Subject: A small car that runs on sunlight

Hello,

We sell science kits to schools, museum shops and toy shops. Teachers keep asking for a toy car that children of 6 to 12 build themselves and then run on sunlight, or on two AA cells (IEC R6, up to 14.5 x 50.5 mm) on dull days. We expect to sell 50,000 a year. The cells are not included.

The child should build both the body and the drive, and still see the drive at work afterwards. There must be no wet glue and no soldering, and no tool beyond a small screwdriver. Changing the cells must not mean taking the car apart.

It runs straight ahead on smooth floors, indoors or outside on dry days. In direct sun it must start by itself. On either supply it should run at between 0.5 and 2 m/s, so that a child can keep up. The child chooses sun, cells or off by hand, and sunlight must never charge the cells.

To fit our box, the built car may be at most 150 mm long, 105 mm wide and 75 mm high. Without cells it may weigh 150 g at most. Apart from the wheels, nothing may come closer to the ground than 4 mm, or it will catch on door strips. Children will lean a hand on top of it, so please allow for 40 N.

We sell in Europe, so it has to pass EN 71-1 and EN 62115.

Everything in the box together should cost us no more than €6. How you make it, and who supplies what, is up to you.

Kind regards,
Purchasing, science kits

**Design reasoning**

**How little the sun can push**

I start with the sun, because it is the weakest thing in the brief. At the 150 g limit, with two cells of about 23 g, the car weighs 1.9 N. If rolling on a smooth floor takes 3% of that, I need about 0.06 N at the tyres just to keep moving.

The top of the car is the only large flat place that faces the sky. A bought panel of 81 x 73 mm fits there and gives 3 V and 0.2 A in full sun. The cheapest motor with flats to hold it by is the common size 130. I take it with a fine winding: 6,000 rpm free at 3 V, 0.5 A stalled, and about 0.4 N mm at the panel's 0.2 A.

Straight onto a 36 mm wheel, that torque gives 0.4 / 18 = 0.022 N, and the car stays where it is. A reduction of 8:1 gives 0.4 x 8.05 / 18 = 0.18 N, or about 0.14 N after losses. The free speed is then 6,000 / 8.05 x π x 36 mm = 1.4 m/s, inside the customer's range.

**Eight to one under a small wheel**

One gear pair would be simplest. With a 16-tooth pinion of module 0.5, though, the large gear needs 128 teeth and is 64 mm across. With 4 mm under it, the wheels would be 72 mm, almost the full height allowed. So I use two stages, 16 into 56 teeth of module 0.5, then 10 into 23 of module 1. The gear on the rear axle is then 24.4 mm over its teeth and clears the ground by 18 - 12.2 = 5.8 mm.

Fine teeth need a true centre distance, so one plate, the gear plate, holds both the motor and the pin of the middle gear. The second mesh runs from that plate through the tail board and the walls to the rear axle, and collects the errors of several pieces. That is why it has the coarse teeth, with 0.36 mm of backlash. The flanks bind when the shafts come 0.36 / (2 x tan 20°) = 0.49 mm too close, and I count on 0.45 mm. I accept some rattle for that.

The gears are injection moulded. The middle one is nylon and its two partners are acetal, so unlike plastics run together.

**A body of sheet and slots**

A moulded shell would be cheap apiece at 50,000 a year, but it would leave the child two halves to snap together. I cut the body from 2.5 mm plywood instead: flat pieces with tabs and slots, all of one thickness. A laser needs no tooling, which helps the €6, and its slot width can be reset for each batch of sheet. It only cuts straight through, so every joint has to work as an outline. Each tab tapers to lead in and has a round barb on each edge, 0.3 mm over the slot in all, which crushes as it goes home. I expect about 20 N of grip from each, to be tested.

The cells lie across the car in a bought holder 56 mm long, which puts the walls 61 mm apart. Walls, gaps and 11 mm wheels bring the width to 92 mm.

The axles are 2 mm hard-drawn spring wire, 84 mm long, turning in 2.25 mm holes in the walls. Plain steel wire may bend under a hand over a rear wheel. Bushes would cost four more pieces per car. At under 750 rpm and about 0.4 N a bearing, I leave them out and accept wood as the bearing. Each axle bottoms in blind wheel hubs, and loose nylon spacers keep the wheels off the walls. That fixes 1 mm of end play without any judgement by the child.

The axles run at the level of the floor plate, so the floor has to stop short of both. In front, a separate nose plate carries on beyond the axle, and two rails under it tie the two plates together. At the back, three upright plates for the motor and gears slide into the floor from behind. They fork over it and tab into the tail board, so they cannot lift.

The roof lies on the wall tops and on two cross beams. I work with 50 N, a little over the customer's hand. The panel sits on two foam pads as wide as the roof, 64 mm. They are 14 mm deep, and 18 mm at the ends, where horns reach the roof's front corners. If a strip of roof 14 mm wide took everything, it would see 25 x (31.25 - 16) = 381 N mm on a section of 14.6 mm³, or 26 MPa. Pads only 46 mm wide would make that 34 MPa and leave the panel's corners hanging out. I count on about 40 MPa for the plywood, and the beams and the rest of the roof help.

The front beam passes over the rear cell, so it is arched to 5 mm deep, which leaves 16 mm above the holder. Its roof tabs therefore stand 20 mm from the middle. Pressing the roof on then bends it to 20 x 11.75 / 10.4 = 23 MPa. With both tabs at the middle it would be 61 MPa, and the beam would break.

**Sun or cells, never both**

Two diodes would keep the panel from charging the cells, but each takes a share of only 3 V. I choose a holder with a knife switch on its end. The blade is wired to the motor. Down, it meets the panel's clip; up, the cells' clip; half way, neither. No position joins the plus sides of panel and cells, and nothing is lost in a diode.

**Wheels and bought parts**

The rims are moulded in polypropylene, with three narrow ribs in the bore that crush on the plain axle under a hand's force. The tyres are moulded in soft TPE and stretched on. Motor, panel, holder, spacers, hub eyelets and two screws are bought. The pinion comes pressed on the motor and the last gear on the rear axle. Panel, holder and motor come soldered into one loom, laid in without threading it through any closed hole.

**Building it**

The child builds the gear frame on the table, slides it onto the floor and lays the rear axle in from below. The far wall goes on, then nose plate, bearer, deck, rails and bonnet supports. The motor is pushed in against its stop, and the holder is taped down. Both beams follow, then the near wall with the two small keys that stop motor and holder. After that come front axle, spacers, wheels, bonnet with its two screws, roof and panel.

**Against the brief**

- Size: met, 135 x 92 x 65.4 mm over bonnet tip, wheels and panel.
- Mass: met, 125 g without cells. Panel, motor and holder make 50 g of it.
- Ground clearance: met, 5.8 mm at the axle gear.
- Building: met as to tools. There are tabs, tape and two screws, and no glue or soldering. The near wall goes over seven tabs, at about 20 N each, so whether a child of 6 can press it home is to be tested. The gears show through the open tail.
- Cells: the holder takes the largest R6. They go in through the open windscreen, the rear one first, so nothing has to come off. Under the front roof beam the rear cell has 15 to 16 mm above the holder for its 14.5 mm. That is tight, so changing the cells is to be tested with a child. The front cell's middle also lies 4 mm ahead of the bearer, so a thumb on it pulls at the holder's tape.
- Sun, cells, off, and no charging: met by the switch.
- Starting in the sun: to be tested. I expect 0.14 N where this car needs 0.05 N.
- Speed: the upper limit is met, since 1.4 m/s is the free speed. I expect a little over 1 m/s on the floor, to be tested.
- Running straight: to be tested. Each axle can skew in its holes by about 0.25 / 63.5, or 0.2 degrees.
- A 40 N hand: to be tested. At the panel's front edge the front pad carries 40 x 70.5 / 56.5 = 50 N, and its strip of roof 26 MPa. Over a rear wheel, at the panel's side edge, that wheel takes about 38 N. The axle then sees 38 x 8.75 / 0.785 = 424 MPa, and spring wire yields far above that. A push on any corner still pulls at the tape, since the panel stands 4.5 mm out beyond the foam at the side, 3 mm in front and 3.5 mm behind. With pads of 46 x 14 mm it would be 13.5, 7 and 3.5 mm. Before release the car must bear that hand.
- EN 71-1 and EN 62115: the first is to be tested, the second is missed. There is no fuse, and a stalled motor takes 0.5 A, or 1.5 W, until someone notices. Before release a self-resetting fuse must go into the link between the two cells, where it also cuts off a short in the loom. Which one carries the running current yet trips on a stalled motor has to be worked out by trial, since its own resistance takes a little of the 3 V and lowers the stalled current too. The model below doesn't have this fuse yet.
- €6: not costed. One sheet thickness without tooling, a common motor, a holder that brings its own switch, and bearings without bushes all serve it.

Two more weak spots are mine. The tabs only hold if the slots are matched to each batch of sheet, and only the panel's cells are sealed, so this is a car for dry days.

design.py (build123d, millimetres) builds the pieces and their assembly, and ends with product, the parts list, where each made piece names the folder of its shop programs.

FILE: design.py
"""Plywood kit car that runs on its solar roof or on two AA cells. The nose points to -y."""
from math import acos, cos, degrees, pi, radians, sin, tan

from build123d import *


# Body. Upright pieces are drawn in the car's (y, z) or (x, z), level ones in (x, y).
PLY, TAB, LONG_TAB = 2.5, 5, 8  # slots are as wide as the sheet, so PLY is set to each batch
GRIP, GAP = 0.3, 0.3  # tight and clear fits in the wood, which the laser cuts within 0.1
INSIDE = 30.5  # from the middle to a wall
OUTSIDE = INSIDE + PLY
NOSE_Y, TAIL_Y, WHEELBASE = -68, 62, 90
SKIRT_Z, FLOOR_Z, WAIST_Z, SILL_Z, LINTEL_Z, ROOF_Z = 15, 17, 30.5, 36.5, 53, 59
FLOOR_TOP, FLOOR_MID = FLOOR_Z + PLY, FLOOR_Z + PLY / 2
COWL, KNEE, ROOF_LINE = (-35.5, 40), (-30.5, 43), (-22, 57)
FRONT_WINDOW = [(-26, SILL_Z), (6.5, SILL_Z), (7, LINTEL_Z), (-17.5, LINTEL_Z)]
DOOR, REAR_WINDOW = (12, 28.5), [(30.5, SILL_Z), (55, SILL_Z), (52, LINTEL_Z)]
PEG_Y, PEG_Z = 35.5, (24, 28.5)  # the motor key's slots in the near wall, both square
FLOOR_END, NOSE_BACK = 42, -47.5  # the axles pass beyond these edges
LEDGE = (-22, 33)  # the walls stand on the floor between these
STEP, STEP_W = (-12.5, DOOR[0]), 4  # running boards
RAIL_X, RAIL_Z, NOSE_TAB_Y = 27.25, 10.5, -63
FLOOR_TAB_Y, RAIL_TAB_Y, SUPPORT_TAB_Y = (-30, 37.5), (-54, -35.5), -59
BONNET_Y, BONNET_Z, BONNET_ANGLE, BONNET_L = -53, 38, 39, 22
SUPPORT_X, SCREW_DOWN, LUG = 20.5, 12, 6.2
BEARER_TAB, DECK_TAB, KEY_TAB = (-15, 23.7), (5.3, 22), (1.4, 33.2)  # (y, z) of the slots in the walls
REAR_BEAM_TAB, TAIL_TAB, TAIL_TOP = (55, 51), (59.3, 27), 26.5
BEAM_Y, BEAM_NOTCH, ROOF, ROOF_W = 2.5, 3.3, (-20.5, 54), 64
ROOF_TAB_X, HOOK, ARCH_Z = (-20, 20), 1.5, 54  # tabs near the walls, so the beams bear the roof being pressed on
DECK_TOP = DECK_TAB[1] + PLY / 2
CRADLE_X, GEAR_PLATE_X, PIN_PLATE_X, STAY_TAB = 19.25, 3.75, -12.75, (16, 22.75)  # the gear frame
FRAME_Z, TOE_Z, FORK_Y, FRAME_TAB_Z, PIN_BOSS = 14, 26.5, 20, 17.5, 3.7
NEAR_PLATE, FAR_PLATE = GEAR_PLATE_X - PLY / 2, PIN_PLATE_X + PLY / 2  # their inner faces
SCREW_D, SCREW_L, SCREW_HEAD, PILOT = 2.3, 8, 5.4, 1.6

# Running gear. A wheel's z runs outward from its inner face.
SHAFT_D, CHAMFER, AXLE_HOLE = 2, 0.3, 2.25  # drawn wire in plain bearings
BITE = 0.1  # a hub's bore is so much under its shaft
WHEEL_D, WHEEL_W, WHEEL_X = 36, 11, 35
FRONT, REAR = Vector(-WHEELBASE / 2, WHEEL_D / 2), Vector(WHEELBASE / 2, WHEEL_D / 2)
LIP_D, WINDOW_D, SPOKES, SPOKE_W, BEAD = 28.8, 25.8, 5, 3, 0.3
SEAT_D, TYRE_BORE, BARB, BARREL_D, SPOKE_BACK = 27.6, 27, 0.5, 25.4, 9  # the tyre is stretched 2%
HUB_D, HUB_BACK, HUB_FLOOR, RIB_W, DRAFT = 4.8, 1.5, 7, 1.2, 1
AXLE_L = 2 * (WHEEL_X + HUB_FLOOR)  # it bottoms in both hubs, which leaves it 1 of end play
EYELET_D, EYELET_L, EYELET_Z = 2.6, 1.5, 9.8
BLOCKS, TREAD, GROOVES = 48, 0.5, (0.6, 2.9)
SPACER_D, SPACER_BORE, SPACER_L = 4, 2.2, 3  # nylon spacer M2 x 3, loose between hub and wall

# Drive: 16 teeth into 56, and 10 into 23, make 8 to 1. The motor has the fine winding that is also sold for 6 V,
# so the panel's 0.2 A gives 0.14 N at the tyres, where 0.05 N rolls the car. It runs at about 1.1 m/s.
# One plate holds both shafts of the fine mesh. The coarse one takes up the errors of plate, tail board and wall.
FINE, COARSE, SHIFT, BACKLASH = 0.5, 1, 0.3, 0.36  # two modules, then shares of a module
PINION_TEETH, IDLER_TEETH, IDLER_PINION_TEETH, GEAR_TEETH = 16, 56, 10, 23
GEAR_W, GEAR_L, WEB, PLAY = 3, 5, 1.5, 0.3
IDLER_L, IDLER_BORE, IDLER_HUB_D = 9.5, 2.15, 6.6
PIN_L, PIN_HEAD_D, PIN_HEAD_H, PIN_HOLE = 20, 3.6, 0.8, 2.1
IDLER_X, GEAR_X = 0.3, -5.2  # the gears' flat faces lie further in, beyond the end of the can
MOTOR_D, MOTOR_FLATS, MOTOR_L, CAP_L, BOSS_D, BOSS_H = 20.1, 15.1, 25, 5, 6.1, 1.6  # motor size 130
SHAFT_L, STUB_L, REAR_BOSS_H = 9.4, 3.6, 2.3  # motor size 130: 38 overall, and a rear boss up to 10 across
MOTOR_X, MOTOR, TERMINAL_ANGLES = 1.2, Vector(31.7, 27.6), (38, 142)
FIRST = FINE * (PINION_TEETH + IDLER_TEETH) / 2
SECOND = COARSE * (IDLER_PINION_TEETH + GEAR_TEETH) / 2
SPAN = REAR - MOTOR
RISE = degrees(acos((FIRST**2 + SPAN.length**2 - SECOND**2) / (2 * FIRST * SPAN.length)))
IDLER = MOTOR + SPAN.normalized().rotate(Axis.Z, RISE) * FIRST  # at both centre distances

# Supply
TAPE_L, HOLDER_TAPE, HOLDER_TAPE_W, HOLDER_TAPE_Y = 46, 0.5, 27, -2.5
ROOF_TAPE, ROOF_TAPE_W, ROOF_TAPE_Y = 1, 14, (-9.5, 47)
HOLDER_L, HOLDER_W, HOLDER_H, HOLDER_WALL, LIP_X, LIP_L, WIRE = 56, 44, 14.3, 1.2, 8, 13.5, 0.6
END = HOLDER_L / 2 - HOLDER_WALL
CELL_D, CELL_Y, CELL_Z = 14.5, 11, 7.85  # AA cell, IEC R6, 14.5 x 50.5
HOLDER = Vector(1, -9.5, DECK_TOP + HOLDER_TAPE)
HOLDER_BACK = HOLDER.Y + HOLDER_W / 2 - 1
STANDOFF, CLIP_R, THROW = 1.7, 8.5, 50  # over its whole throw the grip stays ahead of the roof
PIVOT = HOLDER + (-HOLDER_L / 2 - STANDOFF, -6.5, 10.8)
BLADE_L, BLADE_W, BLADE_T = 25, 2.4, 0.5
PANEL_L, PANEL_W, BOARD_T, PANEL_T, MARGIN = 81, 73, 1.6, 2.9, 3.4
PANEL = Vector(0, 17, ROOF_Z + PLY + ROOF_TAPE)
STRIP_W, STRIP_PITCH, FINGERS, CELL_T = 20.6, 22.8, 9, 0.3
PADS = [(22, 13), (22, 35)]  # plus and minus, under the panel

UP = (Align.CENTER, Align.CENTER, Align.MIN)
CUT = Mode.SUBTRACT


def between(x0, x1, y0, y1, mode=Mode.ADD):
    """A rectangle given by its edges."""
    with Locations(((x0 + x1) / 2, (y0 + y1) / 2)):
        Rectangle(abs(x1 - x0), abs(y1 - y0), mode=mode)


def symmetric(*points, mode=Mode.ADD):
    """An outline given by its right half."""
    Polygon(*points, *[(-x, y) for x, y in reversed(points)], align=None, mode=mode)


def slots(places, tab=TAB, turn=0):
    with Locations(*places):
        Rectangle(tab, PLY, rotation=turn, mode=CUT)


def tabs(places, tab=TAB, turn=0):
    """Tabs that point to +y before they are turned. They taper to lead in, and a round barb on each edge crushes in the slot."""
    with Locations(*[Location(place, turn) for place in places]):
        Trapezoid(tab, PLY, 76)
        with GridLocations(tab + GRIP - 2, 0, 2, 1):
            Circle(1)


def wall_tabs(*places):
    for side in (-1, 1):
        tabs([(side * (INSIDE + PLY / 2), place) for place in places], turn=-90 * side)


def motor_outline(more=0, mode=Mode.ADD, at=(0, 0)):
    with BuildSketch(mode=Mode.PRIVATE) as outline:
        Circle((MOTOR_D + more) / 2)
        Rectangle(MOTOR_D + more, MOTOR_FLATS + more, mode=Mode.INTERSECT)
    with Locations(at):
        add(outline.sketch, mode=mode)


def on_axis(x, centre, turn=0, side=1):
    """The place of a piece whose z points along the car's x, or against it."""
    return Plane.YZ.offset(x).location * Location(centre, turn) * Rot(0 if side > 0 else 180, 0, 0)


def side_wall(door_z):
    nose_z = BONNET_Z - (BONNET_Y - NOSE_Y) * tan(radians(BONNET_ANGLE))
    with BuildSketch(mode=Mode.PRIVATE) as windows:
        Polygon(*FRONT_WINDOW, align=None)
        Polygon((DOOR[0], door_z), (DOOR[1], door_z), (DOOR[1], 32), *REAR_WINDOW, (DOOR[0], LINTEL_Z), align=None)
        fillet(windows.vertices(), 1.5)
    with BuildSketch(mode=Mode.PRIVATE) as side:
        Polygon((NOSE_Y, SKIRT_Z), (TAIL_Y, SKIRT_Z), (TAIL_Y, WAIST_Z), (ROOF_LINE[1], ROOF_Z), (ROOF_LINE[0], ROOF_Z),
                KNEE, COWL, (BONNET_Y + 9, BONNET_Z), (BONNET_Y, BONNET_Z), (NOSE_Y, nose_z), align=None)
        fillet(side.vertices().group_by(Axis.Y)[-1], 2)
        add(windows.sketch, mode=CUT)
        with Locations(FRONT, REAR):  # axle bearings
            Circle(7)
            Circle(AXLE_HOLE / 2, mode=CUT)
        between(*LEDGE, SKIRT_Z, FLOOR_TOP, CUT)
        slots([(y, FLOOR_MID) for y in (NOSE_TAB_Y, *FLOOR_TAB_Y)] + [DECK_TAB])
        slots([BEARER_TAB, REAR_BEAM_TAB, TAIL_TAB], turn=90)
        with Locations((BEAM_Y, ROOF_Z)):
            Rectangle(PLY, 2 * BEAM_NOTCH, mode=CUT)
        with Locations(COWL):
            Rectangle(0.2, 6, mode=CUT)  # door line
    return side.sketch


def make_near_wall():
    with BuildPart() as wall:
        with BuildSketch():
            add(side_wall(FLOOR_Z))
            slots([KEY_TAB])
            slots([(PEG_Y, z) for z in PEG_Z], PLY)
        extrude(amount=PLY)
    return wall.part


def make_far_wall():
    with BuildPart() as wall:
        extrude(side_wall(WAIST_Z - 1), PLY)
    return wall.part


def make_floor():
    front, back = LEDGE[0] + GAP, LEDGE[1] - GAP
    with BuildPart() as floor:
        with BuildSketch():
            symmetric((INSIDE, -FLOOR_END), (INSIDE, front), (OUTSIDE, front), (OUTSIDE, STEP[0]),
                      (OUTSIDE + STEP_W, STEP[0] + STEP_W), (OUTSIDE + STEP_W, STEP[1] - 5.5), (OUTSIDE, STEP[1]),
                      (OUTSIDE, back), (INSIDE, back), (INSIDE, FLOOR_END))
            wall_tabs(*FLOOR_TAB_Y)
            slots([(x, RAIL_TAB_Y[1]) for x in (-RAIL_X, RAIL_X)], LONG_TAB, 90)
            # the gear frame slides in from behind
            between(CRADLE_X - PLY / 2, CRADLE_X + PLY / 2, FORK_Y, FLOOR_END, CUT)
            between(FAR_PLATE - PLY - GAP / 2, NEAR_PLATE + PLY + GAP / 2, FORK_Y, FLOOR_END, CUT)
        extrude(amount=PLY)
    return floor.part


def make_nose_plate():
    with BuildPart() as plate:
        with BuildSketch():
            symmetric((INSIDE - 8, NOSE_Y - 1.5), (INSIDE, NOSE_Y), (INSIDE, NOSE_BACK))
            wall_tabs(NOSE_TAB_Y)
            slots([(x, RAIL_TAB_Y[0]) for x in (-RAIL_X, RAIL_X)], LONG_TAB, 90)
            slots([(x, SUPPORT_TAB_Y) for x in (-SUPPORT_X, SUPPORT_X)], LONG_TAB, 90)
        extrude(amount=PLY)
    return plate.part


def make_rail():  # ties the nose plate to the floor, under the front axle
    with BuildPart() as rail:
        with BuildSketch() as side:
            between(NOSE_Y + 1, RAIL_TAB_Y[1] + LONG_TAB, RAIL_Z, FLOOR_Z)
            fillet(side.vertices().group_by(Axis.Y)[0], 2)
            tabs([(y, FLOOR_MID) for y in RAIL_TAB_Y], LONG_TAB)
            with Locations(FRONT):
                Circle(SHAFT_D, mode=CUT)
        extrude(amount=PLY)
    return rail.part


def make_bonnet():
    edge = INSIDE - GAP
    with BuildPart() as bonnet:
        with BuildSketch():
            symmetric((5, -BONNET_L - 2.5), (7.5, -BONNET_L), (edge - 5, -BONNET_L), (edge, 3.5 - BONNET_L), (edge, 0))
            with Locations((-SUPPORT_X, -SCREW_DOWN), (SUPPORT_X, -SCREW_DOWN)):
                Rectangle(3.2, LUG + GAP, mode=CUT)
        extrude(amount=PLY)
    return bonnet.part


def make_bonnet_support():  # its lug stands in the bonnet's slot, and the screw cuts into its slit
    with BuildPart() as support:
        with BuildSketch():
            between(NOSE_Y + 3.5, BONNET_Y + 1, FLOOR_TOP, BONNET_Z)
            with Locations(Location((BONNET_Y, BONNET_Z), BONNET_ANGLE) * Pos(-SCREW_DOWN, 0)):
                between(-BONNET_L, BONNET_L, -PLY, BONNET_L, CUT)
                between(-LUG / 2, LUG / 2, -PLY, -GAP)
                between(-PILOT / 2, PILOT / 2, -SCREW_L - 0.8, 0, CUT)
            tabs([(SUPPORT_TAB_Y, FLOOR_MID)], LONG_TAB, 180)
        extrude(amount=PLY)
    return support.part


def make_bearer():  # stands on the floor, and the front of the holder is taped to it
    top = BEARER_TAB[1] + TAB / 2
    with BuildPart() as bearer:
        with BuildSketch():
            between(-INSIDE, INSIDE, FLOOR_TOP, top)
            between(1.2 - INSIDE, HOLDER.X + HOLDER_L / 2, DECK_TOP, top, CUT)
            wall_tabs(BEARER_TAB[1])
        extrude(amount=PLY)
    return bearer.part


def make_deck():  # the rear of the holder is taped to it
    with BuildPart() as deck:
        with BuildSketch():
            between(-INSIDE, INSIDE, BEARER_TAB[0] + PLY / 2 + GAP, HOLDER_BACK - GAP)
            wall_tabs(DECK_TAB[0])
        extrude(amount=PLY)
    return deck.part


def make_key():  # end stop for the holder
    with BuildPart() as key:
        with BuildSketch():
            between(HOLDER.X + HOLDER_L / 2, INSIDE, -TAB, TAB)
            tabs([(INSIDE + PLY / 2, 0)], turn=-90)
        extrude(amount=PLY)
    return key.part


def make_motor_key():  # its foot keeps the motor from sliding back, and its back clears the rear boss
    end = MOTOR_X + MOTOR_L
    with BuildPart() as key:
        with BuildSketch():
            between(end + 0.2, INSIDE, FLOOR_TOP + GAP, MOTOR.Y - 4.6)
            between(end + REAR_BOSS_H + GAP, INSIDE, FLOOR_TOP + GAP, PEG_Z[1] + PLY)
            tabs([(INSIDE + PLY / 2, z) for z in PEG_Z], PLY, -90)
        extrude(amount=PLY)
    return key.part


def make_roof_beam():  # its ends lie in the walls' notches and hook under the lintels
    with BuildPart() as beam:
        with BuildSketch():
            between(-INSIDE, INSIDE, LINTEL_Z, ROOF_Z)
            between(-INSIDE - HOOK, INSIDE + HOOK, LINTEL_Z - HOOK, LINTEL_Z)
            symmetric((INSIDE - 3, LINTEL_Z - HOOK), (INSIDE - 5, ARCH_Z), mode=CUT)  # room to tip the rear cell in
            for side in (-1, 1):
                between(side * (INSIDE - 2), side * OUTSIDE, ROOF_Z - BEAM_NOTCH, ROOF_Z + PLY)
            tabs([(x, ROOF_Z + PLY / 2) for x in ROOF_TAB_X], LONG_TAB)
        extrude(amount=PLY)
    return beam.part


def make_rear_beam():
    with BuildPart() as beam:
        with BuildSketch():
            symmetric((INSIDE - 5, LINTEL_Z), (INSIDE, REAR_BEAM_TAB[1] - 3), (INSIDE, ROOF_Z))
            wall_tabs(REAR_BEAM_TAB[1])
            tabs([(x, ROOF_Z + PLY / 2) for x in ROOF_TAB_X], LONG_TAB)
        extrude(amount=PLY)
    return beam.part


def make_tail_board():
    with BuildPart() as board:
        with BuildSketch():
            symmetric((INSIDE - 6, FRAME_TAB_Z - TAB), (INSIDE, SKIRT_Z), (INSIDE, WAIST_Z), (INSIDE - 2, WAIST_Z),
                      (INSIDE - 6, TAIL_TOP))
            between(IDLER_X - GEAR_W - 1, IDLER_X + 1, TAIL_TOP - 4.5, TAIL_TOP, CUT)  # room for the idler gear
            slots([(x, FRAME_TAB_Z) for x in (CRADLE_X, GEAR_PLATE_X, PIN_PLATE_X)], turn=90)
            wall_tabs(TAIL_TAB[1])
        extrude(amount=PLY)
    return board.part


def make_roof():
    edge = ROOF_W / 2
    with BuildPart() as roof:
        with BuildSketch():
            symmetric((edge - 8, ROOF[0] + 4), (edge - 4, ROOF[0]), (edge, ROOF[0]), (edge, ROOF[1]), (edge - 8, ROOF[1] + 4))
            with Locations((-INSIDE, BEAM_Y), (INSIDE, BEAM_Y)):
                Rectangle(4 + 2 * GAP, PLY + 2 * GAP, mode=CUT)
            slots([(x, y) for x in ROOF_TAB_X for y in (BEAM_Y, REAR_BEAM_TAB[0])], LONG_TAB)
            with Locations(*PADS):  # the panel's leads are laid in from the edge
                Circle(4, mode=CUT)
                between(0, edge, -PLY / 2, PLY / 2, CUT)
        extrude(amount=PLY)
    return roof.part


def frame_base():  # a fork takes the floor, a tab enters the tail board, and the toe stops the holder
    back = TAIL_TAB[0] - PLY / 2
    Polygon((HOLDER_BACK, FRAME_Z), (back, FRAME_Z), (back, FRAME_TAB_Z + 4), (IDLER.X, TOE_Z), (HOLDER_BACK, TOE_Z), align=None)
    tabs([(TAIL_TAB[0], FRAME_TAB_Z)], turn=-90)
    between(HOLDER_BACK, FORK_Y + GAP, FLOOR_Z, FLOOR_TOP, CUT)
    with Locations((HOLDER_BACK, FLOOR_MID)):
        Circle(PLY / 2 + 0.6, mode=CUT)  # lead-in
    with Locations((REAR.X, FRAME_Z)):  # the axle passes freely
        SlotCenterToCenter(2 * (REAR.Y - FRAME_Z), 2 * SHAFT_D, 90, mode=CUT)


def frame_side():  # it rises round the motor to the gear pin
    top = IDLER.Y + PIN_BOSS
    Polygon((MOTOR.X - 14, TOE_Z), (IDLER.X, TOE_Z), (IDLER.X, top), (MOTOR.X - 9, top), MOTOR + (-13, 5), align=None)
    with Locations(IDLER):
        Circle(PIN_BOSS)
    frame_base()
    slots([STAY_TAB])


def motor_seat():  # four barbs grip the can of a size 130 motor
    motor_outline(GAP, CUT, MOTOR)
    for start in (-25, 25):
        with Locations(MOTOR), PolarLocations((MOTOR_D - GRIP) / 2 + 1, 2, start):
            Circle(1)


def make_cradle():  # two claws close over the can
    with BuildPart() as cradle:
        with BuildSketch():
            with Locations(MOTOR):
                symmetric((14, -3), (13.5, 3), (11.5, 6))
            frame_base()
            motor_seat()
        extrude(amount=PLY)
    return cradle.part


def make_gear_plate():  # holds both the motor and the gear pin
    with BuildPart() as plate:
        with BuildSketch():
            frame_side()
            motor_seat()
            with Locations(IDLER):  # three flats crush on the pin
                RegularPolygon(SHAFT_D / 2 - BITE, 3, major_radius=False, rotation=30, mode=CUT)
        extrude(amount=PLY)
    return plate.part


def make_pin_plate():  # the pin's tip slides in it, so the pin can't draw the plates onto the idler gear
    with BuildPart() as plate:
        with BuildSketch():
            frame_side()
            with Locations(IDLER):
                Circle(PIN_HOLE / 2, mode=CUT)
        extrude(amount=PLY)
    return plate.part


def make_gear_stay():  # spaces the two plates, and the motor is pushed home against its tongue
    y = STAY_TAB[0]
    with BuildPart() as stay:
        with BuildSketch():
            between(FAR_PLATE, NEAR_PLATE, y - 4, y + 4)
            between(FAR_PLATE, MOTOR_X, y, MOTOR.X - 4.5)
            tabs([(GEAR_PLATE_X, y)], turn=-90)
            tabs([(PIN_PLATE_X, y)], turn=90)
        extrude(amount=PLY)
    return stay.part


def make_holder_tape():  # double-sided foam
    with BuildPart() as pad:
        with BuildSketch():
            RectangleRounded(TAPE_L, HOLDER_TAPE_W, 1)
        extrude(amount=HOLDER_TAPE)
    return pad.part


def make_roof_tape():  # the same foam, as wide as the roof, with horns that reach its front corners
    edge, half = ROOF_W / 2, ROOF_TAPE_W / 2
    with BuildPart() as pad:
        with BuildSketch():
            symmetric((edge - 8, -half), (edge - 4, -half - 4), (edge, -half - 4), (edge, half))
        extrude(amount=ROOF_TAPE)
    return pad.part


def draft(depth):
    return depth * tan(radians(DRAFT))


def ribbed_bore(d, z0, z1):  # three flutes leave narrow ribs, which crush on a plain shaft with a hand's force
    with BuildSketch(Plane.XY.offset(z0), mode=Mode.PRIVATE) as bore:
        Circle((d - BITE) / 2)
        with PolarLocations(0.4, 3):
            Circle(d / 2 - 0.23)
    extrude(bore.sketch, z1 - z0, mode=CUT)


def seat(d):  # the tyre grips the rim between the lip and a barb
    return [(d / 2, SPOKE_BACK), (d / 2, 1.6), (d / 2 + BARB, 1.4), (d / 2, 0)]


def drive_keys(mode):  # they stand behind the lip and turn the tyre
    with BuildSketch(Plane.XY.offset(SPOKE_BACK), mode=Mode.PRIVATE) as keys, PolarLocations(0, 2, 90):
        between(BARREL_D / 2 + 0.3, LIP_D / 2 - 0.1, -0.75, 0.75)
    extrude(keys.sketch, -2.5, mode=mode)

def make_rim():
    face, slope = WHEEL_W - BEAD, draft(SPOKE_BACK)
    with BuildSketch() as opening:  # between two spokes, which flare into the rim
        Polygon((0, 0), (WINDOW_D, 0), Vector(WINDOW_D, 0).rotate(Axis.Z, 360 / SPOKES), align=None)
        offset(amount=-SPOKE_W / 2)
        Circle(WINDOW_D / 2, mode=Mode.INTERSECT)
        Circle(4.6, mode=CUT)
        fillet(opening.vertices().sort_by_distance((0, 0, 0))[2:], 2.2)
        fillet(opening.vertices().sort_by_distance((0, 0, 0))[:2], 1)
    with BuildPart() as rim:
        with BuildSketch(Plane.XZ):
            Polygon(*seat(SEAT_D)[::-1], (LIP_D / 2, SPOKE_BACK), (LIP_D / 2, WHEEL_W), (WINDOW_D / 2 + BEAD, WHEEL_W),
                    (WINDOW_D / 2 + BEAD, face), (3.4, face), (3, EYELET_Z), (0, EYELET_Z), (0, HUB_BACK),
                    (HUB_D / 2 - slope, HUB_BACK), (HUB_D / 2, SPOKE_BACK), (BARREL_D / 2, SPOKE_BACK),
                    (BARREL_D / 2 + slope, 0), align=None)
        revolve(axis=Axis.Z)
        drive_keys(Mode.ADD)
        with BuildSketch(Plane.XY.offset(SPOKE_BACK)), PolarLocations(0, SPOKES):  # a rib behind each spoke
            between(HUB_D / 2 - 0.8, BARREL_D / 2 + 0.5, -RIB_W / 2, RIB_W / 2)
        extrude(amount=HUB_BACK + 1 - SPOKE_BACK, taper=DRAFT)
        with BuildSketch(Plane.XY.offset(face)), PolarLocations(0, SPOKES):  # a bead round each opening
            add(offset(opening.sketch, 0.45, mode=Mode.PRIVATE))
        extrude(amount=BEAD)
        with BuildSketch(Plane.XY.offset(SPOKE_BACK)), PolarLocations(0, SPOKES):
            add(opening.sketch)
        extrude(amount=WHEEL_W, mode=CUT)
        ribbed_bore(SHAFT_D, HUB_BACK, HUB_FLOOR)
        ribbed_bore(EYELET_D, EYELET_Z - EYELET_L, EYELET_Z)
    return rim.part


def make_tyre():
    r, mid = WHEEL_D / 2, WHEEL_W / 2
    with BuildPart() as tyre:
        with BuildSketch(Plane.XZ) as section:
            Polygon((r, 0), (r, WHEEL_W), (LIP_D / 2, WHEEL_W), (LIP_D / 2, SPOKE_BACK), *seat(TYRE_BORE), align=None)
            fillet(section.vertices().group_by(Axis.X)[-1], 1.2)
            with Locations(*[(r, mid + side * z) for side in (-1, 1) for z in GROOVES]):
                Rectangle(TREAD, 0.4, mode=CUT)
        revolve(axis=Axis.Z)
        drive_keys(CUT)
        # four staggered rows of blocks with square edges
        for phase, z0, z1 in ((0, GROOVES[1] + 0.2, mid + 1), (180 / BLOCKS, GROOVES[0] + 0.2, GROOVES[1] - 0.2)):
            with Locations(*[(0, 0, mid + side * (z0 + z1) / 2) for side in (-1, 1)]), PolarLocations(r, BLOCKS, phase):
                Box(2 * TREAD, 0.8, z1 - z0, mode=CUT)
    return tyre.part


def make_axle():
    with BuildPart() as axle:
        Cylinder(SHAFT_D / 2, AXLE_L, align=UP)
        chamfer(axle.edges().filter_by(GeomType.CIRCLE), CHAMFER)
    return axle.part


def make_gear_pin():  # it is pushed in until its head meets the gear plate
    with BuildPart() as pin:
        Cylinder(SHAFT_D / 2, PIN_L, align=UP)
        chamfer(pin.edges().sort_by(Axis.Z)[0], CHAMFER)
        with Locations((0, 0, PIN_L)):
            Cylinder(PIN_HEAD_D / 2, PIN_HEAD_H, align=UP)
    return pin.part


def teeth(count, width, module, wheel=False):
    """A solid gear under z = 0, with involute teeth of 20 degrees; one tooth is on +x. A pinion is shifted out, and its wheel
    shifted in and thinned. The roots are round and deep, so that a pair runs from 0.45 modules under its centre distance
    to 0.5 over."""
    pitch, angle = module * count / 2, radians(20)
    shift, thinning = (-SHIFT, BACKLASH) if wheel else (SHIFT, 0)
    base, tip, root = pitch * cos(angle), pitch + (shift + 1) * module, pitch + (shift - 1.6) * module
    foot = max(base, root + 0.35 * module)
    half = (pi / 2 + 2 * shift * tan(angle) - thinning) / count + tan(angle) - angle

    def flank(r, side, tooth):
        roll = acos(min(base / r, 1))
        return Vector(r, 0).rotate(Axis.Z, side * degrees(half - tan(roll) + roll) + 360 * tooth / count)

    with BuildSketch(mode=Mode.PRIVATE) as outline:
        with BuildLine():
            for n in range(count):
                for side in (-1, 1):
                    ThreePointArc(*[flank(r, side, n) for r in (foot, (foot + tip) / 2, tip)])
                Line(flank(tip, -1, n), flank(tip, 1, n))
                ThreePointArc(flank(foot, 1, n), flank(root, 0, n + 0.5), flank(foot, -1, n + 1))
        make_face()
    extrude(outline.sketch, width, dir=(0, 0, -1))


def hub(end, d=HUB_D):
    """A boss from z = 0 to end, on either side."""
    with BuildSketch(mode=Mode.PRIVATE) as foot:
        Circle(d / 2)
    extrude(foot.sketch, end, taper=DRAFT)


def core_out(inner, outer):
    """Leaves a web between these radii."""
    with BuildSketch(Plane.XZ, mode=Mode.PRIVATE) as groove:
        between(inner, outer, -GEAR_W, -WEB)
        fillet(groove.vertices().group_by(Axis.Y)[-1], 0.5)
    revolve(groove.sketch, Axis.Z, mode=CUT)


def make_pinion():  # it comes pressed on, flush with the end of the shaft
    with BuildPart() as pinion:
        teeth(PINION_TEETH, GEAR_W, FINE)
        hub(BOSS_H + PLAY - SHAFT_L)
        ribbed_bore(SHAFT_D, -SHAFT_L, 0)
    return pinion.part


def make_idler_gear():
    with BuildPart() as idler:
        teeth(IDLER_TEETH, GEAR_W, FINE, wheel=True)
        core_out(HUB_D / 2, FINE * IDLER_TEETH / 2 - 2.5)
        teeth(IDLER_PINION_TEETH, IDLER_L, COARSE)
        hub(NEAR_PLATE - PLAY - IDLER_X, IDLER_HUB_D)  # the ends of the hub keep the teeth off the plates and the can
        hub(FAR_PLATE + PLAY - IDLER_X)
        Hole(IDLER_BORE / 2)
    return idler.part


def make_axle_gear():  # it comes pressed on the rear axle, to a depth gauge
    with BuildPart() as gear:
        teeth(GEAR_TEETH, GEAR_W, COARSE, wheel=True)
        core_out(HUB_D / 2 + 0.2, COARSE * GEAR_TEETH / 2 - 3.5)
        hub(-GEAR_L)
        ribbed_bore(SHAFT_D, -GEAR_L, 0)
    return gear.part


# Bought: the motor, with its front face on z = 0 and its shaft toward -z
TERMINALS = [Rot(0, 0, angle) * Pos(MOTOR_D / 2, 0, MOTOR_L - 2) for angle in TERMINAL_ANGLES]


def make_motor_can():
    with BuildPart() as can:
        with BuildSketch():
            motor_outline()
        extrude(amount=MOTOR_L - CAP_L)
        fillet(can.faces().sort_by(Axis.Z)[0].edges(), 0.9)
        Cylinder(BOSS_D / 2, 2 * BOSS_H)
        Hole(SHAFT_D / 2 + 0.02)
    return can.part


def make_motor_cap():
    with BuildPart() as cap:
        with BuildSketch(Plane.XY.offset(MOTOR_L - CAP_L)):
            motor_outline()
        extrude(amount=CAP_L)
        fillet(cap.faces().sort_by(Axis.Z)[-1].edges(), 0.6)
        Hole(SHAFT_D / 2 + 0.02)
        with Locations(*TERMINALS):
            Box(3, 2.6, 1.2, align=UP, mode=CUT)
    return cap.part


def make_motor_terminals():
    with BuildPart() as terminals, Locations(*TERMINALS):
        Box(3, 2, 0.3, align=UP)
    return terminals.part


def make_motor_bush():
    with BuildPart() as bush, Locations((0, 0, MOTOR_L)):
        Cylinder(2.2, 0.5, align=UP)
        Cylinder(1.5, REAR_BOSS_H, align=UP)
        Cylinder(SHAFT_D / 2 + 0.02, REAR_BOSS_H, align=UP, mode=CUT)
    return bush.part


def make_motor_shaft():
    with BuildPart() as shaft, Locations((0, 0, -SHAFT_L)):
        Cylinder(SHAFT_D / 2, SHAFT_L + MOTOR_L + STUB_L, align=UP)
    return shaft.part


# Bought: the holder, with the cells along x and its knife switch on the end wall at -x
CLIPS = [Pos(0, -CLIP_R), Rot(-THROW, 0, 0) * Pos(0, CLIP_R)]  # from the pivot: under the blade, and under its tail


def make_holder_tray():
    side = HOLDER_W / 2 - 1
    with BuildPart() as tray:
        with BuildSketch(Plane.YZ):
            between(-side, side, 0, 1.4)
            between(-side, 1 - side, 0, 6)
            between(side - 1, side, 0, 8.5)
            with Locations((-CELL_Y, CELL_Z), (CELL_Y, CELL_Z)):
                Circle(CELL_D / 2, mode=CUT)
        extrude(amount=END, both=True)
        with BuildSketch(Plane.YZ.offset(LIP_X), Plane.YZ.offset(-LIP_X - LIP_L)):  # lips that close over the cells
            with BuildLine():
                ThreePointArc((side, 6), (side - 1, 10), (side - 4, 13.1))
                Line((side - 4, 13.1), (side - 4.5, 12.2))
                ThreePointArc((side - 4.5, 12.2), (side - 1.9, 9.5), (side - 1, 6))
                Line((side - 1, 6), (side, 6))
            make_face()
            mirror(about=Plane.YZ)
        extrude(amount=LIP_L)
        with BuildSketch(Plane.YZ.offset(END), Plane.YZ.offset(-HOLDER_L / 2)) as ends:
            between(-HOLDER_W / 2, HOLDER_W / 2, 0, HOLDER_H)
            fillet(ends.vertices().group_by(Axis.Y)[-1], 4.5)
        extrude(amount=HOLDER_WALL)
        with Locations((-END, 0, HOLDER_H), (END, 0, HOLDER_H)):
            Box(0.8, HOLDER_W, 5, mode=CUT)  # a step leads the cells in
        with Locations((-END, 0, CELL_Z)):
            Box(1.2, 2, 3)
        with Locations(*[on_axis(end * END, (-end * CELL_Y, CELL_Z)) for end in (-1, 1)]):
            Cylinder(1, 2 * HOLDER_WALL, mode=CUT)  # for the eyelets
        with GridLocations(24, 0, 2, 1):
            Hole(1.6)
        add(Pos(PIVOT - HOLDER) * make_switch_clips(), mode=CUT)  # their tangs are set in the wall
    return tray.part


def make_holder_contacts():
    """The springs stand free, since no cell is in; a cell squeezes each by 11, and its turns nest."""
    coil, outer = Helix(pitch=3.2, height=12.8, radius=5.5, cone_angle=-11, center=(0, 0, 0.5)), -HOLDER_L / 2
    foot = PIVOT - HOLDER + (CLIPS[1] * Pos(0, 0, -BLADE_W / 2 - 1.2)).position
    with BuildPart() as spring:
        with BuildSketch(Plane(coil @ 0, z_dir=coil % 0)):
            Circle(WIRE / 2)
        sweep(path=Wire([coil.trim(n / 8, (n + 1) / 8) for n in range(8)]), is_frenet=True)
        with Locations((0, 0, (coil @ 1).Z + WIRE / 3)):
            Torus(2.8, WIRE / 2)  # closed end turn
    with BuildPart() as eyelet:
        Cylinder(2.7, 0.3, align=UP)
        Cylinder(1.7, 0.7, align=UP)
        Cylinder(1, HOLDER_WALL, rotation=(180, 0, 0), align=UP)
    with BuildPart() as contacts:
        for end in (-1, 1):
            add(on_axis(end * END, (end * CELL_Y, CELL_Z), 180, -end) * spring.part)
            add(on_axis(end * END, (-end * CELL_Y, CELL_Z), 0, -end) * eyelet.part)
        with BuildSketch(Plane.XY.offset(CELL_Z)):
            between(-END, 1 - END, -HOLDER_W / 2, -CELL_Y - 4.9)  # minus
            between(END - 1, END, 2.4 - CELL_Y, CELL_Y - 4.9)  # link between the cells
        extrude(amount=0.6, both=True)
        with BuildSketch(Plane.YZ.offset(outer)):  # plus, to the foot of the rear clip
            SlotArc(Edge.make_line((CELL_Y, CELL_Z), (foot.Y + 1.2, foot.Z)), 2.4)
        extrude(amount=-0.4)
        add(Pos(PIVOT - HOLDER) * make_switch_clips(), mode=CUT)
    return contacts.part


def make_switch_clips():  # their jaws pinch the blade by 0.2, and their feet stop it
    jaw, stop = BLADE_T / 2 - 0.1, -BLADE_W / 2
    with BuildPart() as clips:
        with BuildSketch(*[Plane(place * Plane.XZ.location) for place in CLIPS]):
            between(-jaw - 0.3, STANDOFF + 0.7, stop - 2, stop - 0.4)
            between(-jaw - 0.3, jaw + 0.3, stop - 0.4, 0.6)
            between(-jaw, jaw, stop, 0.6, CUT)
        extrude(amount=1.5, both=True)
    return clips.part


def make_switch_post():  # a rivet that squeezes the blade, with a solder tag
    with BuildPart() as post:
        with BuildSketch(Plane.XZ):
            between(0, 1.5, -0.7, STANDOFF)
            between(0.6, 1.5, -BLADE_T / 2, BLADE_T / 2, CUT)
        revolve(axis=Axis.Z)
        with Locations((0, -2.3, STANDOFF - 0.2)):
            Box(2, 3.6, 0.4)
    return post.part


def make_switch_blade():  # as the grip rises, the tail sinks into the rear clip
    with BuildPart() as blade:
        with BuildSketch():
            between(-BLADE_L, CLIP_R + 1.5, -BLADE_W / 2, BLADE_W / 2)
            between(-BLADE_L, 2 - BLADE_L, -5, 0)  # finger tab
            Circle(0.62, mode=CUT)
        extrude(amount=BLADE_T / 2, both=True)
    return blade.part


def make_switch_grip():
    with BuildPart() as grip:
        with Locations((5.7 - BLADE_L, 0.2, 0)):
            Box(12, BLADE_W + 1, 2.2)
        fillet(grip.edges(), 0.7)
        add(make_switch_blade(), mode=CUT)
    return grip.part


# Bought: the panel, with its back on z = 0
def strips():
    with GridLocations(STRIP_PITCH, 0, 3, 1):
        Rectangle(STRIP_W, PANEL_L - 2 * MARGIN)


def fingers(mode=Mode.ADD):
    with GridLocations(STRIP_PITCH, 0, 3, 1), GridLocations(STRIP_W / FINGERS, 0, FINGERS, 1):
        Rectangle(0.3, PANEL_L - 2 * MARGIN - 1, mode=mode)


def solder_pads(mode=Mode.ADD):
    with Locations(*[(x, y - PANEL.Y) for x, y in PADS]):
        Cylinder(2.5, 0.1, align=UP, mode=mode)


def make_solar_panel():
    with BuildPart() as panel:
        for plane, half, mode in ((Plane.XZ, PANEL_W / 2, Mode.ADD), (Plane.YZ, PANEL_L / 2, Mode.INTERSECT)):
            crown = (half - MARGIN + 0.2, PANEL_T)
            with BuildSketch(plane):  # the resin rounds off toward the board's edges
                with BuildLine():
                    Polyline(crown, (0, PANEL_T), (0, 0), (half, 0), (half, BOARD_T))
                    TangentArc(crown, (half, BOARD_T), tangent=(1, 0))
                make_face()
                mirror(about=Plane.YZ)
            extrude(amount=PANEL_L, both=True, mode=mode)
        with BuildSketch(Plane.XY.offset(PANEL_T)):
            strips()
        extrude(amount=-CELL_T, mode=CUT)
        solder_pads(CUT)
    return panel.part


def make_solar_cells():
    with BuildPart() as cells:
        with BuildSketch(Plane.XY.offset(PANEL_T)):
            strips()
            fingers(CUT)
        extrude(amount=-CELL_T)
    return cells.part


def make_solar_conductors():
    with BuildPart() as conductors:
        with BuildSketch(Plane.XY.offset(PANEL_T)):
            fingers()
        extrude(amount=-CELL_T)
        solder_pads()
    return conductors.part


# Bought: fasteners
def make_screw():
    with BuildPart() as screw:
        with BuildSketch(Plane.XZ):
            with BuildLine():
                Polyline((0, 1.7), (0, -SCREW_L), (SCREW_D / 2, 1.8 - SCREW_L), (SCREW_D / 2, 0), (SCREW_HEAD / 2, 0),
                         (SCREW_HEAD / 2, 0.5))
                TangentArc((0, 1.7), (SCREW_HEAD / 2, 0.5), tangent=(1, 0))
            make_face()
        revolve(axis=Axis.Z)
        with BuildSketch(Plane.XY.offset(0.5)), PolarLocations(0, 2, 0, 180):
            Rectangle(2.8, 0.6)
        extrude(amount=2, mode=CUT)
    return screw.part


def make_spacer():
    with BuildPart() as spacer:
        Cylinder(SPACER_D / 2, SPACER_L, align=UP)
        chamfer(spacer.edges().filter_by(GeomType.CIRCLE), 0.2)
        Hole(SPACER_BORE / 2)
    return spacer.part


def make_hub_eyelet():
    with BuildPart() as eyelet:
        Cylinder(1.85, 0.3, align=UP)
        Cylinder(EYELET_D / 2, EYELET_L, rotation=(180, 0, 0), align=UP)
        Hole(EYELET_D / 2 - 0.3, EYELET_L - 0.3)
    return eyelet.part


def lengthwise(x):
    """The place of an upright piece whose middle plane is at x."""
    return Plane.YZ.offset(x - PLY / 2).location


def crosswise(y):
    return Plane.XZ.offset(-y - PLY / 2).location


def meshed(x, centre, count, mate):
    """The place of a gear of count teeth, turned to mesh with the idler's mate teeth."""
    line = Vector(1, 0).get_signed_angle(centre - IDLER, Vector(0, 0, 1))
    return on_axis(x, centre, line + 180 + (180 + line * mate) / count)


if __name__ == "__main__":
    bonnet = Location((0, BONNET_Y, BONNET_Z), (BONNET_ANGLE, 0, 0))
    motor, holder, panel, switch = on_axis(MOTOR_X, MOTOR), Pos(HOLDER), Pos(PANEL), on_axis(PIVOT.X, (PIVOT.Y, PIVOT.Z))
    wheels = [on_axis(side * WHEEL_X, centre, turn, side) for centre, turn in ((FRONT, 63), (REAR, 49)) for side in (1, -1)]
    rim, tyre = make_rim(), make_tyre()
    assembly = Compound(children=[
        lengthwise(INSIDE + PLY / 2) * make_near_wall(),  # Near wall
        lengthwise(-INSIDE - PLY / 2) * make_far_wall(),  # Far wall
        Pos(0, 0, FLOOR_Z) * make_floor(),  # Floor
        Pos(0, 0, FLOOR_Z) * make_nose_plate(),  # Nose plate
        *[lengthwise(x) * make_rail() for x in (RAIL_X, -RAIL_X)],  # Rail
        *[lengthwise(x) * make_bonnet_support() for x in (SUPPORT_X, -SUPPORT_X)],  # Bonnet support
        bonnet * Pos(0, 0, -PLY) * make_bonnet(),  # Bonnet
        *[bonnet * Location((x, -SCREW_DOWN), 30) * make_screw() for x in (SUPPORT_X, -SUPPORT_X)],  # Screw
        crosswise(BEARER_TAB[0]) * make_bearer(),  # Bearer
        Pos(0, 0, DECK_TAB[1] - PLY / 2) * make_deck(),  # Deck
        Pos(0, KEY_TAB[0], KEY_TAB[1] - PLY / 2) * make_key(),  # Key
        crosswise(BEAM_Y) * make_roof_beam(),  # Roof beam
        crosswise(REAR_BEAM_TAB[0]) * make_rear_beam(),  # Rear beam
        crosswise(TAIL_TAB[0]) * make_tail_board(),  # Tail board
        Pos(0, 0, ROOF_Z) * make_roof(),  # Roof
        lengthwise(CRADLE_X) * make_cradle(),  # Cradle
        lengthwise(GEAR_PLATE_X) * make_gear_plate(),  # Gear plate
        lengthwise(PIN_PLATE_X) * make_pin_plate(),  # Pin plate
        Pos(0, 0, STAY_TAB[1] - PLY / 2) * make_gear_stay(),  # Gear stay
        crosswise(PEG_Y) * make_motor_key(),  # Motor key
        *[place * rim for place in wheels],  # Rim
        *[place * tyre for place in wheels],  # Tyre
        *[place * Pos(0, 0, EYELET_Z) * make_hub_eyelet() for place in wheels],  # Hub eyelet
        *[on_axis(-AXLE_L / 2, centre) * make_axle() for centre in (FRONT, REAR)],  # Axle
        *[place * Pos(0, 0, HUB_BACK - SPACER_L) * make_spacer() for place in wheels],  # Spacer
        on_axis(NEAR_PLATE + PLY - PIN_L, IDLER) * make_gear_pin(),  # Gear pin
        meshed(MOTOR_X - BOSS_H - PLAY, MOTOR, PINION_TEETH, IDLER_TEETH) * make_pinion(),  # Pinion
        on_axis(IDLER_X, IDLER) * make_idler_gear(),  # Idler gear
        meshed(GEAR_X, REAR, GEAR_TEETH, IDLER_PINION_TEETH) * make_axle_gear(),  # Axle gear
        motor * make_motor_can(),  # Motor can
        motor * make_motor_cap(),  # Motor cap
        motor * make_motor_terminals(),  # Motor terminals
        motor * make_motor_bush(),  # Motor bush
        motor * make_motor_shaft(),  # Motor shaft
        Pos(0, HOLDER_TAPE_Y, DECK_TOP) * make_holder_tape(),  # Holder tape
        holder * make_holder_tray(),  # Holder tray
        holder * make_holder_contacts(),  # Holder contacts
        Pos(PIVOT) * make_switch_clips(),  # Switch clips
        switch * make_switch_post(),  # Switch post
        switch * make_switch_blade(),  # Switch blade
        switch * make_switch_grip(),  # Switch grip
        *[Pos(0, y, ROOF_Z + PLY) * make_roof_tape() for y in ROOF_TAPE_Y],  # Roof tape
        panel * make_solar_panel(),  # Solar panel
        panel * make_solar_cells(),  # Solar cells
        panel * make_solar_conductors(),  # Solar conductors
    ])

    across = ["Floor", "Nose plate", "Bearer", "Deck", "Tail board", "Rear beam", "Roof beam"]
    wooden = [*across, "Near wall", "Far wall", "Rail", "Bonnet support", "Bonnet", "Key", "Roof",
              "Cradle", "Gear plate", "Pin plate", "Gear stay", "Motor key"]
    made = {**{name: ("plywood", "maple") for name in wooden},
            "Rim": ("PP", "black plastic"), "Tyre": ("TPE", "black rubber"),
            "Axle": ("spring steel", "nickel"), "Gear pin": ("steel C45", "nickel"), "Idler gear": ("PA6", "orange plastic"),
            "Pinion": ("acetal (POM)", "orange plastic"), "Axle gear": ("acetal (POM)", "orange plastic"),
            "Holder tape": ("foam", "black foam"), "Roof tape": ("foam", "black foam")}
    motor_parts = {"Motor can": ("steel", "zinc steel", 14.5), "Motor cap": ("nylon", "grey plastic", 1.5),
                   "Motor terminals": ("brass", "brass", 0.03), "Motor bush": ("bronze", "brass", 0.09),
                   "Motor shaft": ("steel", "steel", 0.9)}
    holder_parts = {"Holder tray": ("ABS", "black plastic", 5), "Holder contacts": ("spring steel", "nickel", 1),
                    "Switch clips": ("phosphor bronze", "nickel", 0.3), "Switch post": ("brass", "nickel", 0.1),
                    "Switch blade": ("steel", "nickel", 0.3), "Switch grip": ("PVC", "black plastic", 0.1)}
    panel_parts = {"Solar panel": ("fibreglass and epoxy", "black plastic", 22), "Solar cells": ("silicon", "#42465f plastic", 3),
                   "Solar conductors": ("tinned copper", "tinned", 1)}
    bought = {"small brushed DC motor 130 with side terminals, 3 V, 6000 rpm, 0.5 A stalled": motor_parts,
              "battery holder 2 x AA with centre-off knife switch, 3 V 1 A": holder_parts,
              "small solar panel 3 V 0.6 W, 81 x 73 x 3, epoxy": panel_parts,
              "round spacer M2 x 3, bore 2.2, outside 4, nylon": {"Spacer": ("PA6", "natural white nylon", 0.03)},
              "closed-end eyelet 2.6 x 0.3 x 1.5, flange 3.7": {"Hub eyelet": ("brass", "nickel", 0.05)},
              "pan-head tapping screw 2.3 x 8, wide head, cross recess": {"Screw": ("steel", "nickel", 0.4)}}
    pieces = {name: {"folder": name.lower().replace(" ", "_"), "material": material, "finish": finish}
              for name, (material, finish) in made.items()}
    pieces |= {name: {"bought": unit, "material": material, "finish": finish, "grams": grams}
               for unit, parts in bought.items() for name, (material, finish, grams) in parts.items()}
    pieces["Switch clips"]["flexible"] = True
    pieces["Screw"]["threads"] = [{"male": True, "d": SCREW_D, "pitch": -1, "from": [0, 0, 0], "to": [0, 0, -SCREW_L]}]

    def copies(*names):
        return [name if "-" in name or "@" in name else name + "-1" for name in names]

    def put(way, travel, *names):
        return {"put": copies(*names), "from": way, "travel": travel}

    def hinge(name, moves, centre):
        return {"name": name, "type": "hinge", "on": "body", "moves": moves, "at": [0, centre.X, centre.Y], "axis": [1, 0, 0]}

    def lead(d, finish, *points):
        return {"d": d, "finish": finish, "through": [["body", list(point)] for point in points]}

    NEAR, FAR, BEHIND, ABOVE, BELOW = [1, 0, 0], [-1, 0, 0], [0, 1, 0], [0, 0, 1], [0, 0, -1]
    off_bonnet = [0, -sin(radians(BONNET_ANGLE)), cos(radians(BONNET_ANGLE))]
    motor_minus, motor_plus = [(motor * place * Pos(1, 0, 0.15)).position for place in TERMINALS]
    behind, beside, under = HOLDER.Y + HOLDER_W / 2 + 0.9, INSIDE - 0.75, FLOOR_TOP + 1.5  # where the leads pass the holder
    clear_run = [(beside, 14.5, 30.3), *[(29.6, y, 32.4) for y in (18, 26, 35)], (28.5, 40, 35)]
    wheel, plates = ["Rim", "Tyre", "Hub eyelet", "Spacer"], ["Gear plate", "Pin plate"]
    pressed = {"Near wall": [*across[:-1], "Key", "Motor key"], "Far wall": across[:-1], "Roof": ["Roof beam", "Rear beam"],
               "Floor": ["Rail-1", "Rail-2"], "Nose plate": ["Rail-1", "Rail-2", "Bonnet support-1", "Bonnet support-2"],
               "Tail board": ["Cradle", *plates], "Gear stay": plates, "Gear pin": ["Gear plate"],
               "Motor can": ["Cradle", "Gear plate"], "Motor shaft": ["Pinion"],
               "Axle-1": ["Rim-1", "Rim-2"], "Axle-2": ["Rim-3", "Rim-4", "Axle gear"],
               **{f"Rim-{n}": [f"Hub eyelet-{n}"] for n in (1, 2, 3, 4)}}
    snapped = {f"Rim-{n}": [f"Tyre-{n}"] for n in (1, 2, 3, 4)}
    stuck = {"Holder tape": ["Deck", "Bearer", "Holder tray"], "Roof": ["Roof tape-1", "Roof tape-2"],
             "Solar panel": ["Roof tape-1", "Roof tape-2", "Solar cells"]}
    product = {
        "name": "Solar kit car",
        "yearly": 50000,
        "pieces": pieces,
        "bodies": {"body": copies("Floor"),
                   "front wheels": ["Axle-1", *[f"{piece}-{n}" for piece in wheel for n in (1, 2)]],
                   "rear wheels": ["Axle-2", "Axle gear-1", *[f"{piece}-{n}" for piece in wheel for n in (3, 4)]],
                   "idler": copies("Idler gear"), "rotor": copies("Motor shaft", "Pinion"),
                   "blade": copies("Switch blade", "Switch grip")},
        "joins": [[*copies(one, other), how] for how, table in (("press", pressed), ("snap", snapped), ("glue", stuck))
                  for one, others in table.items() for other in others],
        "joints": [hinge("motor", "rotor", MOTOR), hinge("idler", "idler", IDLER),
                   hinge("rear axle", "rear wheels", REAR), hinge("front axle", "front wheels", FRONT),
                   # down: the panel feeds the motor, half way: off, up: the cells feed it
                   {"name": "switch", "type": "hinge", "on": "body", "moves": "blade", "at": list(PIVOT), "axis": FAR,
                    "range": [0, THROW], "holds_by": copies("Switch post", "Switch blade")}],
        "stops": [{"joint": "switch", "at": end, "between": copies("Switch blade", "Switch clips")} for end in (0, THROW)],
        "couples": [{"follows": "idler", "drive": "motor", "ratio": -PINION_TEETH / IDLER_TEETH,
                     "between": copies("Idler gear", "Pinion")},
                    {"follows": "rear axle", "drive": "idler", "ratio": -IDLER_PINION_TEETH / GEAR_TEETH,
                     "between": copies("Axle gear", "Idler gear")}],
        "rolls": {"along": [0, -1, 0], "wheels": [["front axle", "Tyre-1"], ["rear axle", "Tyre-3"]], "driven_by": "rear axle"},
        "cables": [  # panel, holder and motor come soldered into one loom, which is laid in and passes through no closed hole
            # panel plus, with slack under the roof, to the front clip
            lead(1.3, "red pvc", (*PADS[0], PANEL.Z), (20.5, 13, 57), (10, 15, 55.5), (6, 20, 55), (12, 22, 54), (20, 17, 50),
                 (21.5, 14.5, 42), (22, 14.3, 33), (25.5, 14, 29), (29.2, 13.8, 27.2), *[(beside, y, 27.2) for y in (11, 0, -13, -17.5)],
                 (beside, -20.5, 25), (29.6, -22.5, 22.5), *[(x, -24.5, under) for x in (27, 20, 0, -20, -26)], (-28.7, -24.5, 25),
                 PIVOT + (0, -CLIP_R, -3.2)),
            # switch post, under the rear clip, to the motor
            lead(1.3, "red pvc", PIVOT + (1.2, 0, -3.8), (-28, -18, 28), (-28, -17.5, 25), *[(-28.2, y, 24) for y in (-15, -11, -7)],
                 (-28.4, 2, 25.5), (-28.4, 11, 28), (-27.5, behind, 29.3), *[(x, behind, 31.5) for x in (-20, -5)],
                 (8, behind, 28), (19, behind, 27.6), (23.5, 16.5, 27.8), (24.5, 19.5, 32), motor_plus),
            # panel minus, with slack, to the motor's other terminal
            lead(1.3, "black pvc", (*PADS[1], PANEL.Z), (20.5, 35, 57), (12, 37, 55.5), (9, 42, 55), (15, 44, 54), (22, 39, 50),
                 (24, 37.5, 42), motor_minus),
            # the cells' minus to the same terminal, the last part of it in a clear sleeve
            lead(1.3, "black pvc", HOLDER + (0.5 - END, -HOLDER_W / 2, CELL_Z), (-25, -32.3, 28), (-24, -32, 23),
                 *[(x, -28.5, under) for x in (-18, 0, 20, 27)], (29.5, -27, 22.5), (beside, -25, 25.5), (29.8, -23, 27.7),
                 *[(beside, y, 29.3) for y in (-19, -12, 0, 11)], clear_run[0]),
            lead(0.8, "copper", *clear_run, motor_minus), lead(1.6, "clear pvc", *clear_run)],
        "spec": {"volts": 3, "watts": 0.6, "size": [92, 135, 65], "grams": 125,
                 "loads": [{"on": "Solar panel-1", "newtons": 50, "way": BELOW}],  # a child leans on the roof
                 "work": [{"drive": "motor", "by": "motor", "out": "rear axle", "newtons": 0.9, "rated": 0.4}]},  # N mm, in sun
        "order": [
            put(ABOVE, 0, "Floor"),
            {"group": "gear frame", "steps": [
                put(NEAR, 0, "Gear plate"), put(NEAR, 25, "Gear pin"), put(FAR, 25, "Idler gear", "Gear stay"),
                put(FAR, 10, "Pin plate"), put(BEHIND, 10, "Tail board"), put([0, -1, 0], 10, "Cradle")]},
            put(BEHIND, 35, "@gear frame"),
            {"group": "rear axle", "steps": [put(NEAR, 0, "Axle-2"), put(FAR, 45, "Axle gear")]}, put(BELOW, 25, "@rear axle"),
            put(FAR, 20, "Far wall"), put(NEAR, 80, "Nose plate", "Bearer", "Deck"), put(BELOW, 15, "Rail-1", "Rail-2"),
            put(ABOVE, 50, "Bonnet support-1", "Bonnet support-2"),
            {"group": "motor", "steps": [put(NEAR, 0, *motor_parts), put(FAR, 15, "Pinion")]}, put(NEAR, 50, "@motor"),
            {"group": "holder", "steps": [put(ABOVE, 0, *holder_parts), put(BELOW, 10, "Holder tape")]},
            put(ABOVE, 50, "@holder"),  # against the bearer's cheek and the toes of the gear frame
            put(NEAR, 80, "Rear beam", "Roof beam"),
            {"group": "near side", "steps": [put(NEAR, 0, "Near wall"), put(FAR, 10, "Key", "Motor key")]},
            put(NEAR, 20, "@near side"), put(NEAR, 100, "Axle-1"),
            put(NEAR, 20, "Spacer-1", "Spacer-3"), put(FAR, 20, "Spacer-2", "Spacer-4"),
            *[step for n, out, back in ((1, NEAR, FAR), (2, FAR, NEAR), (3, NEAR, FAR), (4, FAR, NEAR)) for step in (
                {"group": f"wheel {n}", "steps": [put(out, 0, f"Rim-{n}"), put(back, 15, f"Tyre-{n}"), put(out, 5, f"Hub eyelet-{n}")]},
                put(out, 20, f"@wheel {n}"))],
            put(off_bonnet, 20, "Bonnet"), put(off_bonnet, 20, "Screw-1", "Screw-2"),
            put(ABOVE, 20, "Roof"), put(ABOVE, 10, "Roof tape-1", "Roof tape-2"), put(ABOVE, 20, *panel_parts)],
        "show": [{"move": {"switch": THROW}, "seconds": 0.9}, {"move": {"switch": 0}, "seconds": 0.9},
                 {"move": {"motor": 3960}, "seconds": 4, "steady": True}],
    }
